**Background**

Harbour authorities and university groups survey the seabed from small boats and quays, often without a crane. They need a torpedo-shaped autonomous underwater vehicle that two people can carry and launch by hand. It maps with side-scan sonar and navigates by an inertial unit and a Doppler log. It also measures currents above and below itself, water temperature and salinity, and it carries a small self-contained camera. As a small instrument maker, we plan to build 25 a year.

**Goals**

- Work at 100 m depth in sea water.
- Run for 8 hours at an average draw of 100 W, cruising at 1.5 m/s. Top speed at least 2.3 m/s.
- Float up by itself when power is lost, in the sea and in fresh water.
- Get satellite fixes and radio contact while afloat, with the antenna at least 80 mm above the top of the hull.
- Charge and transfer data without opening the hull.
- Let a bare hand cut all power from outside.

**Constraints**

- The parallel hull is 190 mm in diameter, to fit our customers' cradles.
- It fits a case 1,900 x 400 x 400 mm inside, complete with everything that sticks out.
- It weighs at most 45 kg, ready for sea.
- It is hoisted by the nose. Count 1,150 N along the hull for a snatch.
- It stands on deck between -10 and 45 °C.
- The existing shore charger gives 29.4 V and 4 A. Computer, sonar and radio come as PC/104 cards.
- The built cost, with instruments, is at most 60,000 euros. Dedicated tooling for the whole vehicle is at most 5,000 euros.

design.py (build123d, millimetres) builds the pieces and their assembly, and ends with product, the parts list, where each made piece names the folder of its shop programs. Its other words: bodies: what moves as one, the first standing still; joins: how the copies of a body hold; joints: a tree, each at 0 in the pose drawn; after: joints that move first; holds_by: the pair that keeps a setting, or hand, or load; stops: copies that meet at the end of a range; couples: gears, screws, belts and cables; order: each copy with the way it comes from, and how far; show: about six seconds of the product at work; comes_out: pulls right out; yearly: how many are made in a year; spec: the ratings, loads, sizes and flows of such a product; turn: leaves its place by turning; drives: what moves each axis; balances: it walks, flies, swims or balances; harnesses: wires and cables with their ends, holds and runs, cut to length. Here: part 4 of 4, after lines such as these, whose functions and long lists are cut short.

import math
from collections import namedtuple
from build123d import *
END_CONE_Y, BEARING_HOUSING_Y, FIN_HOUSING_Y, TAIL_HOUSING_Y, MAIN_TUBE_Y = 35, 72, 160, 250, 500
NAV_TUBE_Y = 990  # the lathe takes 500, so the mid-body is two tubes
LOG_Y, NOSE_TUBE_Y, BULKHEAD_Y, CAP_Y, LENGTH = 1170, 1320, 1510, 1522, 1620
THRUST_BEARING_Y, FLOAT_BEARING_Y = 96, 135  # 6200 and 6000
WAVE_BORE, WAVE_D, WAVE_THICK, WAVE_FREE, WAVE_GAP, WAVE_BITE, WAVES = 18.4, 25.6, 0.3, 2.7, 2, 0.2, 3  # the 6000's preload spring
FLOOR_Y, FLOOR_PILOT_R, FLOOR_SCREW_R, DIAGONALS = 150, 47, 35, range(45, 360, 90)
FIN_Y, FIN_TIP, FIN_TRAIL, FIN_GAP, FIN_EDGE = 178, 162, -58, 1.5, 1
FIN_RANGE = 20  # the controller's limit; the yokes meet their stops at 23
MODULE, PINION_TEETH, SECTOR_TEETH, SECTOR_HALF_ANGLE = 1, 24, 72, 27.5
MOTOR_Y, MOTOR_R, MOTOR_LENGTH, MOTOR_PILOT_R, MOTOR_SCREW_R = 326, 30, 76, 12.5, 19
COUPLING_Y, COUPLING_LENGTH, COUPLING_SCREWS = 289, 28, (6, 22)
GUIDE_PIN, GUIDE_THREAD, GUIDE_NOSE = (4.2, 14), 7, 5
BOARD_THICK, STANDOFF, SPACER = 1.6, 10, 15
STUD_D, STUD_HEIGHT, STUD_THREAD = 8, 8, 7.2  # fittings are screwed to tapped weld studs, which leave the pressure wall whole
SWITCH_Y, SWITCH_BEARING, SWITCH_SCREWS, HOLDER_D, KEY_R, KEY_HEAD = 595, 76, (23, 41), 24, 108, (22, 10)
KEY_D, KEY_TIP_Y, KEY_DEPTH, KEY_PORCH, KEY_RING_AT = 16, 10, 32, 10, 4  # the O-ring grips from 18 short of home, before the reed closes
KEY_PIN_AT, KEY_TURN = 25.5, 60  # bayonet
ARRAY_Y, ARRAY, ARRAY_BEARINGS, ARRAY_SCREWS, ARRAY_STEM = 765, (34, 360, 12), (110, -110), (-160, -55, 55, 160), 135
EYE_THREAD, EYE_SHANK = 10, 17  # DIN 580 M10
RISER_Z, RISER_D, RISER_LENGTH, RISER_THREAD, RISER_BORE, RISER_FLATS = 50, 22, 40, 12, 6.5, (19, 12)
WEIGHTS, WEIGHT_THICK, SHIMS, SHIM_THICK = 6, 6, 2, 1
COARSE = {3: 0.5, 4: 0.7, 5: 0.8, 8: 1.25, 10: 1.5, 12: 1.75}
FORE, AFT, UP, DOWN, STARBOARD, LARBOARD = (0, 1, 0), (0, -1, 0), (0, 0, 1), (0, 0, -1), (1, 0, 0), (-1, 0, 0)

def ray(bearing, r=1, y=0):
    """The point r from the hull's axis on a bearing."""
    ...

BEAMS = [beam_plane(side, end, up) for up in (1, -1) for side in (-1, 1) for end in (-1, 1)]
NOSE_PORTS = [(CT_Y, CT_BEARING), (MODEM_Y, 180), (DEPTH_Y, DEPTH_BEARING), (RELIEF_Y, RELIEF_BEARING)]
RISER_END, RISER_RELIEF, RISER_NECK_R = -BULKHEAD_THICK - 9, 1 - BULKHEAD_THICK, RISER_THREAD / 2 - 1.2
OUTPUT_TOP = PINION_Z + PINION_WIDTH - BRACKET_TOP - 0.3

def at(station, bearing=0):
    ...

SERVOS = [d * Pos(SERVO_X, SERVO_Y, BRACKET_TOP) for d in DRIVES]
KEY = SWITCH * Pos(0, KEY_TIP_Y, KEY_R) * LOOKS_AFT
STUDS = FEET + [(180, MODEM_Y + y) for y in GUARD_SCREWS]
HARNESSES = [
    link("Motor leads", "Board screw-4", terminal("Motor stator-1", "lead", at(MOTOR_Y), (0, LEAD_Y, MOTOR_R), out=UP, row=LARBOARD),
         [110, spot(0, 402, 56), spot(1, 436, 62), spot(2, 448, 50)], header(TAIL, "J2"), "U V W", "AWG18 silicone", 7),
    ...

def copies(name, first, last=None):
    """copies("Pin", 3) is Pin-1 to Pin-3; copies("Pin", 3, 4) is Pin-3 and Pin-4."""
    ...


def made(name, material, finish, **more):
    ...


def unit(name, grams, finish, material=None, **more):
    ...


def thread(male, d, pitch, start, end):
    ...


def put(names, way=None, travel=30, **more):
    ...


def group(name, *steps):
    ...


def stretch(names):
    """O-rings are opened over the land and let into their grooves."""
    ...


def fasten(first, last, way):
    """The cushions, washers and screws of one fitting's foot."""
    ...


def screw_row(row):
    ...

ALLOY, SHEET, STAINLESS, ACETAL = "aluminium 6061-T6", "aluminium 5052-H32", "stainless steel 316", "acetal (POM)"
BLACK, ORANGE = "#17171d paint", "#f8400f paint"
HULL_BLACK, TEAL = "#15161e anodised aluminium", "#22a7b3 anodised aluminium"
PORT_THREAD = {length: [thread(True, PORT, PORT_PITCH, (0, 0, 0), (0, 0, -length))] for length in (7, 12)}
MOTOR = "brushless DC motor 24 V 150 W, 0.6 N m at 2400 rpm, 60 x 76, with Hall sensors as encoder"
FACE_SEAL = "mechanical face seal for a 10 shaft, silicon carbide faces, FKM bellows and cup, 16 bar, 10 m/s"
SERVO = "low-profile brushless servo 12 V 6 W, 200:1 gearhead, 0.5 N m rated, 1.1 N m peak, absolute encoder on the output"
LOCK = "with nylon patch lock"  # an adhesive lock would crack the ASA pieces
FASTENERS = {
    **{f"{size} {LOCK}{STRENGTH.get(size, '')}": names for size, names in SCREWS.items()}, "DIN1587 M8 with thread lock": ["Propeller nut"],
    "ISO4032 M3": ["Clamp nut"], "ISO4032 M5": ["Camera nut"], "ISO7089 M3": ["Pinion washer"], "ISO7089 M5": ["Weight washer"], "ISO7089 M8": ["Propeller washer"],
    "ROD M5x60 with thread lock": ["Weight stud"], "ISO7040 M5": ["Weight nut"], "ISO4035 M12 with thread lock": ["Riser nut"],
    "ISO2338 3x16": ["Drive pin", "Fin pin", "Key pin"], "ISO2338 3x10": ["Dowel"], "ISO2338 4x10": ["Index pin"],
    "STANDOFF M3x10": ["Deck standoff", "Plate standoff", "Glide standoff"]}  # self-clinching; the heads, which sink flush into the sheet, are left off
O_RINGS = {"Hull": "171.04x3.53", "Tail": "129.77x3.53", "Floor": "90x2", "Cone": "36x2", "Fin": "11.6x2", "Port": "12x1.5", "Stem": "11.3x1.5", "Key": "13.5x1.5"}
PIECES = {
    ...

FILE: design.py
    **made("Connector riser", ALLOY, HULL_BLACK, threads=[thread(True, RISER_THREAD, COARSE[RISER_THREAD], (0, 0, RISER_END), (0, 0, RISER_RELIEF))]),
    **made("Log housing", ALLOY, TEAL), **made("Transducer guard", SHEET, HULL_BLACK),
    **{k: v for name in ("Joint ring", "Tail frame", "Motor mount", "Board post", "Servo bracket", "Chassis rail", "Inertial plate")
       for k, v in made(name, ALLOY, "aluminium").items()},
    **{k: v for name in ("Chassis plate", "Battery tray", "Deck", "Card plate") for k, v in made(name, SHEET, "aluminium").items()},
    **{k: v for name in ("Propeller shaft", "Thrust collar", "Fin shaft", "Yoke", "Sector gear", "Keel weight")
       for k, v in made(name, STAINLESS, "stainless steel").items()},
    **{k: v for name in ("Strobe clamp", "Switch holder", "Camera saddle", "Guard pad") for k, v in made(name, "ASA", "black plastic").items()},
    **{k: v for name in ("Main board", "Tail board", "Nose board", "Reed board", "Leak probe") for k, v in made(name, "FR4", "green plastic").items()},
    **made("Fin", "ASA", BLACK), **made("Upper fin", "ASA", ORANGE, folder="fin"), **made("Mast", "ASA", ORANGE), **made("Boss cap", "ASA", ORANGE),
    **made("Nose cap", ACETAL, "#d5d8de plastic"), **made("Fin bush", ACETAL, "black plastic"), **made("Switch key", ACETAL, "black plastic"),
    **made("Chassis glide", ACETAL, "white plastic"),
    **made("Pinion", "brass C360", "brass"), **made("Battery pad", "foam", "dark grey foam"),
    **{k: v for name in ("Trim weight", "Trim shim") for k, v in made(name, STAINLESS, BLACK).items()},
    **{name: {"bought": size, "material": STAINLESS, "finish": "stainless steel"} for size, names in FASTENERS.items() for name in names},
    "Hull screw": {"bought": f"ISO10642 M4x10 {LOCK}", "material": STAINLESS, "finish": "blackened stainless steel"},
    **{f"{name} O-ring": {"bought": f"ORING {size}", "material": "rubber NBR"} for name, size in O_RINGS.items()},
    **{f"{name} bearing {part} ring": {"bought": f"BEARING {size}"} for name, size in (("Fixed", 6200), ("Floating", 6000)) for part in ("inner", "outer")},
    "Shaft clip": {"bought": "DIN6799 9"},
    "Switch magnet": {"bought": "MAGNET 10x10"},
    "Wave spring": unit(f"wave spring washer {WAVE_BORE} x {WAVE_D} x {WAVE_THICK} for a 26 mm bearing, {WAVE_FREE} high when free, 60 N at {WAVE_GAP} mm",
                        0.6, "steel", "stainless spring steel 301", flexible=True),
    "Shaft seal": unit("spring-loaded rotary shaft lip seal 10 x 19 x 7, 15 bar", 3, "black rubber", "rubber FKM"),
    "Face seal head": unit(FACE_SEAL, 9, "stainless steel"),
    "Face seal seat": unit(FACE_SEAL, 4, "dark grey plastic"),
    "Seal clip": unit("internal circlip DIN 472 19 x 1", 0.8, "steel", "stainless spring steel 301", flexible=True),
    **{name: unit("capacitor-discharge weld stud 8 x 8, AlMg3, tapped M4", 0.85, HULL_BLACK, SHEET,
                  threads=[thread(False, 4, 0.7, (0, 0, STUD_HEIGHT), (0, 0, STUD_HEIGHT - STUD_THREAD))]) for name in ("Weld stud", "Anode stud")},
    "Chassis stud": unit("cone-nosed guide pin 4.2 x 14, M4 x 7, with thread lock", 1.8, "stainless steel", STAINLESS,
                         threads=[thread(True, 4, 0.7, (0, 0, 0), (0, 0, -GUIDE_THREAD))]),
    "Recovery eye": unit("lifting eye bolt DIN 580 M10, 230 kg, with thread lock", 110, "stainless steel", STAINLESS,
                         threads=[thread(True, EYE_THREAD, COARSE[EYE_THREAD], (0, 0, 0), (0, 0, -EYE_SHANK))]),
    "Thrust washer": unit("PTFE thrust washer 12.2 x 18 x 1", 0.3, "white plastic", "PTFE"),
    "Foot washer": unit("large washer DIN 522 4.3 x 15 x 1.5", 1.9, "blackened stainless steel", STAINLESS),
    "Foot cushion": unit("rubber washer 8 x 15 x 2, 60 Shore A", 0.3, "black rubber", "rubber EPDM"),
    "Coupling": unit("flexible bellows coupling 25 x 28, bores 8 and 10, 2 N m", 28, "aluminium", ALLOY,
                     threads=[thread(False, 4, 0.7, (0, y, 12.5), (0, y, r)) for y, r in zip(COUPLING_SCREWS, (5, 4))]),
    "Motor stator": unit(MOTOR, 640, "black paint", threads=[thread(False, 4, 0.7, ray(b, MOTOR_SCREW_R), ray(b, MOTOR_SCREW_R, 8)) for b in DIAGONALS]),
    "Motor rotor": unit(MOTOR, 260, "steel"),
    "Servo case": unit(SERVO, 56, "#d9691e paint"),
    "Servo output": unit(SERVO, 6, "steel", threads=[thread(False, 3, 0.5, (0, 0, OUTPUT_TOP), (0, 0, OUTPUT_TOP - 8.5))]),
    "Battery pack": unit("lithium-ion battery pack 25.2 V 10 Ah 252 Wh, with protection board and thermistor", 1300, "#2b5fb4 plastic"),
    **{name: unit("hexagon spacer M3 x 15, male and female", 1, "aluminium", ALLOY,
                  threads=[thread(True, 3, 0.5, (0, 0, 0), (0, 0, -6)), thread(False, 3, 0.5, (0, 0, SPACER), (0, 0, SPACER - 8))])
       for name in ("Card spacer", "Reed spacer", "Probe spacer")},
    "Computer card": unit("PC/104 computer 5 V 4 W with Ethernet and flash disk", 110, "green plastic"),
    "Sonar card": unit("PC/104 side-scan sonar card 900 kHz, 5 V 3 W", 90, "green plastic"),
    "Radio card": unit("PC/104 GNSS, WLAN and satellite modem card with triplexer for an external antenna, 5 V 1 W", 80, "green plastic"),
    "Log card": unit("Doppler velocity log card 1200 kHz with compass, 8 beams, RS-485, 24 V 3 W", 80, "green plastic"),
    "Modem card": unit("acoustic modem and ranging card 25 kHz, RS-485, 24 V 2 W", 90, "green plastic"),
    "Inertial unit": unit("fibre-optic inertial navigation unit, RS-485, 24 V 8 W", 700, "#b8a04a paint"),
    "Log transducer": unit("urethane-faced piston transducer 1200 kHz, 50 x 10, with lead", 45, "#b5372c plastic"),
    "Sonar array": unit("potted side-scan transducer array 900 kHz, 360 long, with sealed stem and lead", 330, "#1c1c20 plastic"),
    "Antenna": unit("combined GNSS, satellite and WLAN antenna, on a flexible urethane-jacketed feed with a moulded collar and a sealed push-on coaxial plug", 52, "brass"),
    "Antenna socket": unit("coaxial bulkhead socket with lead, 30 bar open face, M10 x 1", 22, "stainless steel", STAINLESS, threads=PORT_THREAD[7]),
    "Mast potting": unit("polyurethane potting resin", 20, "#f8400f plastic", "polyurethane"),  # the antenna's window: dyed, with no metal or carbon filler; bought as a liquid and poured in place
    "Key potting": unit("polyurethane potting resin", 0.2, "black plastic", "polyurethane"),  # bought as a liquid and poured in place
    "Strobe": unit("self-contained recovery strobe, switched by turning its head, 300 m", 70, "white plastic"),
    "Camera": unit("self-contained action camera with its own battery, in a dive case, 100 m", 150, "#24262b plastic"),
    "Thumb screw": unit("camera thumb screw M5 x 22", 8, "black plastic", STAINLESS, threads=[thread(True, 5, 0.8, (0, 0, 0), (0, 0, -22))]),
    "Anode": unit("zinc button anode 32 x 12", 56, "zinc", "zinc"),
    "Relief valve": unit("pressure relief valve for underwater housings, opens at 0.3 bar, holds 30 bar outside, M10 x 1", 12, "#8c2a28 anodised aluminium", ALLOY,
                         threads=PORT_THREAD[7]),
    "Vacuum plug": unit("vacuum port plug M10 x 1", 13, "stainless steel", STAINLESS, threads=PORT_THREAD[7]),
    "Water probe": unit("conductivity and temperature probe, RS-485, 24 V 0.3 W, M10 x 1", 30, "black plastic", threads=PORT_THREAD[7]),
    "Modem transducer": unit("potted ring transducer 25 kHz, M10 x 1", 160, "black plastic", threads=PORT_THREAD[7]),
    "Depth sensor": unit("flush pressure sensor 20 bar, RS-485, 24 V 0.1 W, M10 x 1", 12, "blackened stainless steel", STAINLESS, threads=PORT_THREAD[7]),
    "Data connector": unit("wet-mate bulkhead connector 6-way 5 A with dummy plug, M10 x 1", 55, "black plastic", threads=PORT_THREAD[12]),
}


def fin_pair(k, fins, screws):
    pair = (2 * k - 1, 2 * k)
    return [*fins, *copies(screws, 2), f"Yoke-{k}", f"Sector gear-{k}", *copies("Sector screw", *pair),
            *copies("Fin shaft", *pair), *copies("Fin pin", *pair), *copies("Fin screw", *pair)]


FIN_WAYS = list(enumerate((UP, DOWN, STARBOARD, LARBOARD), 1))
FIN_NAMES = ["Upper fin-1", *copies("Fin", 3)]
DRIVE_WAYS = [(1, UP), (2, STARBOARD)]
STUDS_ON = {tube: [(f"Weld stud-{k}", b) for k, (b, y) in enumerate(STUDS, 1) if start < y < end]
            for tube, start, end in (("Main tube-1", MAIN_TUBE_Y, NAV_TUBE_Y), ("Nose tube-1", NOSE_TUBE_Y, BULKHEAD_Y))}
STUDS_ON["Tail housing-1"] = [("Anode stud-1", 180)]
ORDER = [
    *[group(f"welded {tube[:-2].lower()}", put(tube), *[put(name, ray(b), 15) for name, b in studs]) for tube, studs in STUDS_ON.items()],
    group("shaft", put("Propeller shaft-1"), put(["Fixed bearing inner ring-1", "Fixed bearing outer ring-1"], AFT, 110),
          put("Shaft clip-1", LARBOARD), put(["Floating bearing inner ring-1", "Floating bearing outer ring-1"], FORE, 180)),
    group("cone", put("End cone-1"), put("Shaft seal-1", FORE, 40), put("Seal clip-1", FORE, 40), stretch("Cone O-ring-1")),
    group("cartridge", put("Bearing housing-1"), put("Wave spring-1", AFT, 90), put("@shaft", AFT, 240), put("@cone", AFT, 100),
          put(["Face seal seat-1", "Face seal head-1"], AFT, 60), put("Thrust collar-1", AFT, 40), put("Drive pin-1", STARBOARD)),
    *[group(f"yoke {k}", put(f"Yoke-{k}"), put(f"Sector gear-{k}", way), put(copies("Sector screw", 2 * k - 1, 2 * k), way)) for k, way in DRIVE_WAYS],
    *[group(f"servo {k}", put(f"Servo bracket-{k}"), put([f"Servo case-{k}", f"Servo output-{k}"], way), put(copies("Servo screw", 4 * k - 3, 4 * k), way),
            put(f"Pinion-{k}", way), put(f"Pinion washer-{k}", way), put(f"Pinion screw-{k}", way)) for k, way in DRIVE_WAYS],
    group("servo frame", put("Tail frame-1"), put(copies("Board post", 4), FORE), put(copies("Post screw", 4), AFT),
          put("@servo 1", AFT), put("@servo 2", AFT, 100), put(copies("Bracket screw", 4), FORE)),
    *[group(f"fin shaft {k}", put(f"Fin shaft-{k}"), put(f"Fin pin-{k}", FORE)) for k, way in FIN_WAYS],
    group("motor", put("Motor mount-1"), put(["Motor stator-1", "Motor rotor-1"], FORE), put(copies("Motor screw", 4), AFT, 60)),
    group("tail", put("Fin housing-1"), put("Index pin-1", DOWN), stretch(["Floor O-ring-1", *copies("Tail O-ring", 2)]),
          put("@cartridge", AFT, 170), put(copies("Floor screw", 4), FORE, 160),
          *[put(f"{name}-{k}", way) for k, way in FIN_WAYS for name in ("Fin O-ring", "Fin bush", "Thrust washer")],
          put("@yoke 1", FORE, 160), put("@yoke 2", FORE, 160), *[put(f"@fin shaft {k}", way, 50) for k, way in FIN_WAYS],
          put(copies("Rudder yoke screw", 2) + copies("Elevator yoke screw", 2), FORE, 130),
          put("@servo frame", FORE, 120), put(copies("Frame screw", 3), FORE), put("Coupling-1", FORE), put("Coupling screw-1", UP),
          put("@motor", FORE, 140), put(copies("Mount screw", 4), FORE, 140), put("Coupling screw-2", UP),
          put("Tail board-1", FORE), put(copies("Board screw", 4), FORE), put("@welded tail housing", FORE, 220), *screw_row(0),
          put("Anode-1", DOWN), put("Anode screw-1", DOWN),
          *[put(name, way, 60) for name, (k, way) in zip(FIN_NAMES, FIN_WAYS)],
          *[put(f"Fin screw-{k}", Vector(way).rotate(Axis.Y, -90)) for k, way in FIN_WAYS],
          put("Propeller-1", AFT, 40), put("Propeller washer-1", AFT), put("Propeller nut-1", AFT)),
    group("aft plate", put("Chassis plate-1"), put("Battery pad-5", FORE)),
    group("fore plate", put("Chassis plate-2"), put(copies("Glide standoff", 2), FORE), put(copies("Chassis glide", 2), AFT), put(copies("Glide screw", 2), AFT)),
    group("keel", put("Keel weight-1"), put("Leak probe-3", STARBOARD), put(copies("Board screw", 25, 26), STARBOARD)),
    group("tray", put("Battery tray-1"), put(copies("Chassis rail", 2), UP), put(copies("Tray screw", 8), DOWN)),
    group("deck", put("Deck-1"), put(copies("Deck standoff", 10), DOWN), put(copies("Battery pad", 4), DOWN)),
    group("chassis", put("Joint ring-1"), put(copies("Index pin", 2, 3), DOWN), stretch(copies("Hull O-ring", 4)),
          put("@aft plate", FORE), put(copies("Chassis screw", 3), FORE),
          put("@tray", FORE), put(copies("Rail screw", 2), AFT, 80), put("@keel", FORE), put("Rail screw-3", AFT, 80),
          put("@fore plate", FORE), put(copies("Rail screw", 4, 6), FORE), put("Battery pad-6", AFT),
          put(copies("Probe spacer", 2), AFT), put("Leak probe-1", AFT), put(copies("Board screw", 19, 20), AFT),
          *[put(name, path=[[0, 0, 70], [x, 0, 0]]) for name, x in zip(copies("Battery pack", 4), (-110, 110, -110, 110))],
          put("@deck", path=[[0, 0, 20], [170, 0, 0]]), put(copies("Deck screw", 8), UP),
          put(copies("Reed spacer", 2), UP), put("Reed board-1", UP), put(copies("Board screw", 23, 24), UP),
          put("Main board-1", UP), put(copies("Board screw", 5, 10), UP), put("Computer card-1", UP), put(copies("Card spacer", 4), UP),
          put("Sonar card-1", UP), put(copies("Card spacer", 5, 8), UP), put("Radio card-1", UP), put(copies("Board screw", 11, 14), UP)),
    group("mast", put("Mast-1"), put("Antenna-1", UP, 120), put("Mast potting-1", in_place="poured")),
    *[group(f"array {k}", put(f"Sonar array-{k}"), stretch(f"Stem O-ring-{k}")) for k in (1, 2)],
    group("mid-body", put("@welded main tube"), put("Port O-ring-6", UP), put("Antenna socket-1", UP),
          put("@mast", UP), put("Strobe clamp-1", UP), *fasten(1, 4, UP), put("Boss cap-1", UP),
          put("Strobe-1", FORE, 50), put("Clamp screw-1", UP), put("Clamp nut-1", path=[[0, 0, -5], [30, 0, 0]]),
          put("Switch holder-1", ray(SWITCH_BEARING)), *fasten(5, 6, ray(SWITCH_BEARING)),
          *[step for k, b in enumerate(ARRAY_BEARINGS, 1) for step in (put(f"@array {k}", ray(b)), *fasten(4 * k + 3, 4 * k + 6, ray(b)))]),
    group("forward ring", put("Joint ring-2"), put(copies("Index pin", 4, 5), DOWN), stretch(copies("Hull O-ring", 5, 8)), put(copies("Chassis stud", 3), AFT)),
    group("card plate", put("Card plate-1"), put(copies("Plate standoff", 6), AFT)),
    group("log", put("Log housing-1"), put(copies("Index pin", 6, 7), DOWN), stretch(copies("Hull O-ring", 9, 12)),
          *[put(f"Log transducer-{k}", beam.z_dir, 40) for k, beam in enumerate(BEAMS, 1)],
          put("@card plate", FORE), put(copies("Card plate screw", 4), FORE), put("Leak probe-2", FORE), put(copies("Board screw", 21, 22), FORE),
          put("Log card-1", FORE), put(copies("Card spacer", 9, 12), FORE), put("Modem card-1", FORE), put(copies("Card spacer", 13, 16), FORE),
          put("Nose board-1", FORE), put(copies("Board screw", 15, 18), FORE),
          put("Inertial plate-1", AFT), put(copies("Inertial plate screw", 4), AFT), put(copies("Dowel", 2), AFT),
          put("Inertial unit-1", AFT), put(copies("Inertial unit screw", 4), AFT), put("Navigation tube-1", AFT, 140), *screw_row(5)),
    group("nose", put("@welded nose tube"),
          *[put(name, ray(b)) for k, ((y, b), fitting) in enumerate(zip(NOSE_PORTS, ("Water probe", "Modem transducer", "Depth sensor", "Relief valve")), 2)
            for name in (f"Port O-ring-{k}", f"{fitting}-1")],
          put(copies("Guard pad", 2), DOWN), put("Transducer guard-1", DOWN, 70), put(copies("Guard screw", 2), DOWN),
          put("Camera saddle-1", UP), *fasten(15, 16, UP)),
    group("riser", put("Connector riser-1"), stretch("Stem O-ring-3")),
    group("bulkhead", put("Front bulkhead-1"), put(copies("Index pin", 8, 9), DOWN), stretch(copies("Hull O-ring", 13, 14)),
          put("Tow post-1", FORE), put(copies("Tow post screw", 4), FORE, 110), put(copies("Weight stud", 2), FORE),
          put("@riser", FORE, 40), put("Riser nut-1", AFT, 40), put("Port O-ring-7", FORE), put("Data connector-1", FORE)),
    group("key", put("Switch key-1"), put("Key pin-1", ray(SWITCH_BEARING)), put("Switch magnet-1", FORE), put("Key potting-1", in_place="poured"),
          stretch("Key O-ring-1")),
    put("@mid-body"), put("@chassis", AFT, 470), *screw_row(2), put("@tail", AFT, 60), *screw_row(1),
    put("@forward ring", FORE, 50), *screw_row(3), put("@log", FORE, 50), *screw_row(4),
    put("@nose", FORE, 110), *screw_row(6), put("@bulkhead", FORE, 50), *screw_row(7),
    put("Port O-ring-1", UP), put("Vacuum plug-1", UP), *[put(name, FORE, 100) for name in copies("Trim shim", SHIMS) + copies("Trim weight", WEIGHTS)],
    put(copies("Weight washer", 2), FORE, 70), put(copies("Weight nut", 2), FORE, 70), put("Nose cap-1", FORE, 110), *screw_row(8), put("Recovery eye-1", FORE),
    put("Camera-1", UP), put("Thumb screw-1", LARBOARD), put("Camera nut-1", STARBOARD),
    put("@key", AFT, 45, turn={"at": list(KEY.position), "axis": list(AFT), "angle": KEY_TURN}),
]

FIN_AXES = [("rudder", 1, UP), ("elevator", 2, STARBOARD)]
product = {
    "name": "Torpedo-shaped autonomous underwater vehicle (AUV), 190 mm",
    "yearly": 25,
    "pieces": PIECES,
    "bodies": {
        "hull": ["Main tube-1"],
        "propeller": ["Propeller-1", "Propeller shaft-1", "Propeller nut-1", "Propeller washer-1", "Drive pin-1", "Thrust collar-1", "Face seal head-1",
                      "Shaft clip-1", "Fixed bearing inner ring-1", "Floating bearing inner ring-1", "Coupling-1", *copies("Coupling screw", 2), "Motor rotor-1"],
        "rudder": fin_pair(1, FIN_NAMES[:2], "Rudder yoke screw"),
        "elevator": fin_pair(2, FIN_NAMES[2:], "Elevator yoke screw"),
        **{f"{name} pinion": [f"Servo output-{k}", f"Pinion-{k}", f"Pinion washer-{k}", f"Pinion screw-{k}"] for name, k, way in FIN_AXES},
        "key": ["Switch key-1", "Switch magnet-1", "Key potting-1", "Key O-ring-1", "Key pin-1"],
    },
    "joins": [
        *[[name, "Propeller shaft-1", "press"] for name in ("Fixed bearing inner ring-1", "Floating bearing inner ring-1", "Drive pin-1", "Face seal head-1")],
        *[[name, "End cone-1", "press"] for name in ("Shaft seal-1", "Face seal seat-1")],
        *[[name, "Switch key-1", "press"] for name in ("Switch magnet-1", "Key pin-1")], ["Key potting-1", "Switch magnet-1", "glue"],
        *[[name, tube, "weld"] for tube, studs in STUDS_ON.items() for name, b in studs],  # by capacitor discharge, through a template: the heat goes 0.3 deep
        *[[f"Index pin-{k}", name, "press"]
          for k, name in enumerate(["Fin housing-1", *[n for n in ("Joint ring-1", "Joint ring-2", "Log housing-1", "Front bulkhead-1") for end in (AFT, FORE)]], 1)],
        *[[f"Fin pin-{k}", f"Fin shaft-{k}", "press"] for k, way in FIN_WAYS],
        *[[name, "Fin housing-1", "press"] for name in copies("Fin bush", 4)],
        *[[name, "Deck-1", "press"] for name in copies("Deck standoff", 10)],  # all standoffs are clinched into their sheet
        *[[name, "Card plate-1", "press"] for name in copies("Plate standoff", 6)],
        *[[name, "Chassis plate-2", "press"] for name in copies("Glide standoff", 2)],
        *[[name, "Inertial plate-1", "press"] for name in copies("Dowel", 2)],
        *[[name, "Deck-1", "glue"] for name in copies("Battery pad", 4)],
        *[[f"Battery pad-{4 + k}", f"Chassis plate-{k}", "glue"] for k in (1, 2)],
        *[[name, "Log housing-1", "glue"] for name in copies("Log transducer", 8)],  # potted in urethane, which also seals the leads' holes; the resin is not drawn
        *[[name, "Mast-1", "glue"] for name in ("Antenna-1", "Mast potting-1", "Boss cap-1")],
        ["Strobe-1", "Strobe clamp-1", "clamp"], ["Camera-1", "Camera saddle-1", "clamp"],
    ],
    "joints": [
        {"name": "propeller", "type": "hinge", "on": "hull", "moves": "propeller", "at": at(THRUST_BEARING_Y).position, "axis": FORE},
        *[{"name": name, "type": "hinge", "on": "hull", "moves": name, "at": at(FIN_Y).position, "axis": way, "range": [-FIN_RANGE, FIN_RANGE]}
          for name, k, way in FIN_AXES],
        *[{"name": f"{name} pinion", "type": "hinge", "on": "hull", "moves": f"{name} pinion", "at": SERVOS[k - 1].position, "axis": way} for name, k, way in FIN_AXES],
        {"name": "switch", "type": "turn-slide", "on": "hull", "moves": "key", "at": KEY.position, "axis": AFT, "comes_out": True,
         "range": {"slide": [0, KEY_DEPTH + 4], "turn": [0, KEY_TURN]}, "after": {"switch.turn": KEY_TURN}, "holds_by": ["Key O-ring-1", "Switch holder-1"]},
    ],
    "stops": [{"joint": "switch.slide", "at": 0, "between": ["Switch key-1", "Switch holder-1"]},
              *[{"joint": "switch.turn", "at": end, "between": ["Key pin-1", "Switch holder-1"]} for end in (0, KEY_TURN)]],
    "couples": [{"follows": f"{name} pinion", "drive": name, "ratio": -SECTOR_TEETH / PINION_TEETH, "between": [f"Pinion-{k}", f"Sector gear-{k}"]}
                for name, k, way in FIN_AXES],
    "drives": [  # the chosen units' ratings, times the gearing
        {"joint": "propeller", "by": ["Motor stator-1", "Motor rotor-1"], "rated": 0.6, "peak": 0.9, "speed": 14400, "brake": False},
        *[{"joint": name, "by": [f"Servo case-{k}", f"Servo output-{k}"], "rated": 1.4, "peak": 3, "speed": 60, "brake": False} for name, k, way in FIN_AXES],
    ],
    "balances": True,
    "harnesses": HARNESSES,
    "order": ORDER,
    "show": [
        {"move": {"propeller": 720}, "seconds": 0.8, "steady": True},
        {"move": {"propeller": 1800, "elevator": FIN_RANGE}, "seconds": 1, "steady": True},
        {"move": {"propeller": 2880, "elevator": 0, "rudder": FIN_RANGE}, "seconds": 1, "steady": True},
        {"move": {"propeller": 4320, "rudder": -FIN_RANGE}, "seconds": 1.3, "steady": True},
        {"move": {"propeller": 5400, "rudder": 0, "elevator": -FIN_RANGE}, "seconds": 1, "steady": True},
        {"move": {"propeller": 6480, "elevator": 0}, "seconds": 1, "steady": True},
    ],
    "spec": {"grams": 37000, "size": [None, 1600, None], "depth_m": 100, "ip": 68, "volts": 25.2, "watts": 100, "run_hours": 8,
             "use": "wet, outdoor, sea water", "celsius": [-10, 45],
             "loads": [{"on": "Recovery eye-1", "newtons": 1150, "way": FORE}]},  # hoisted with a snatch of three times its weight
}
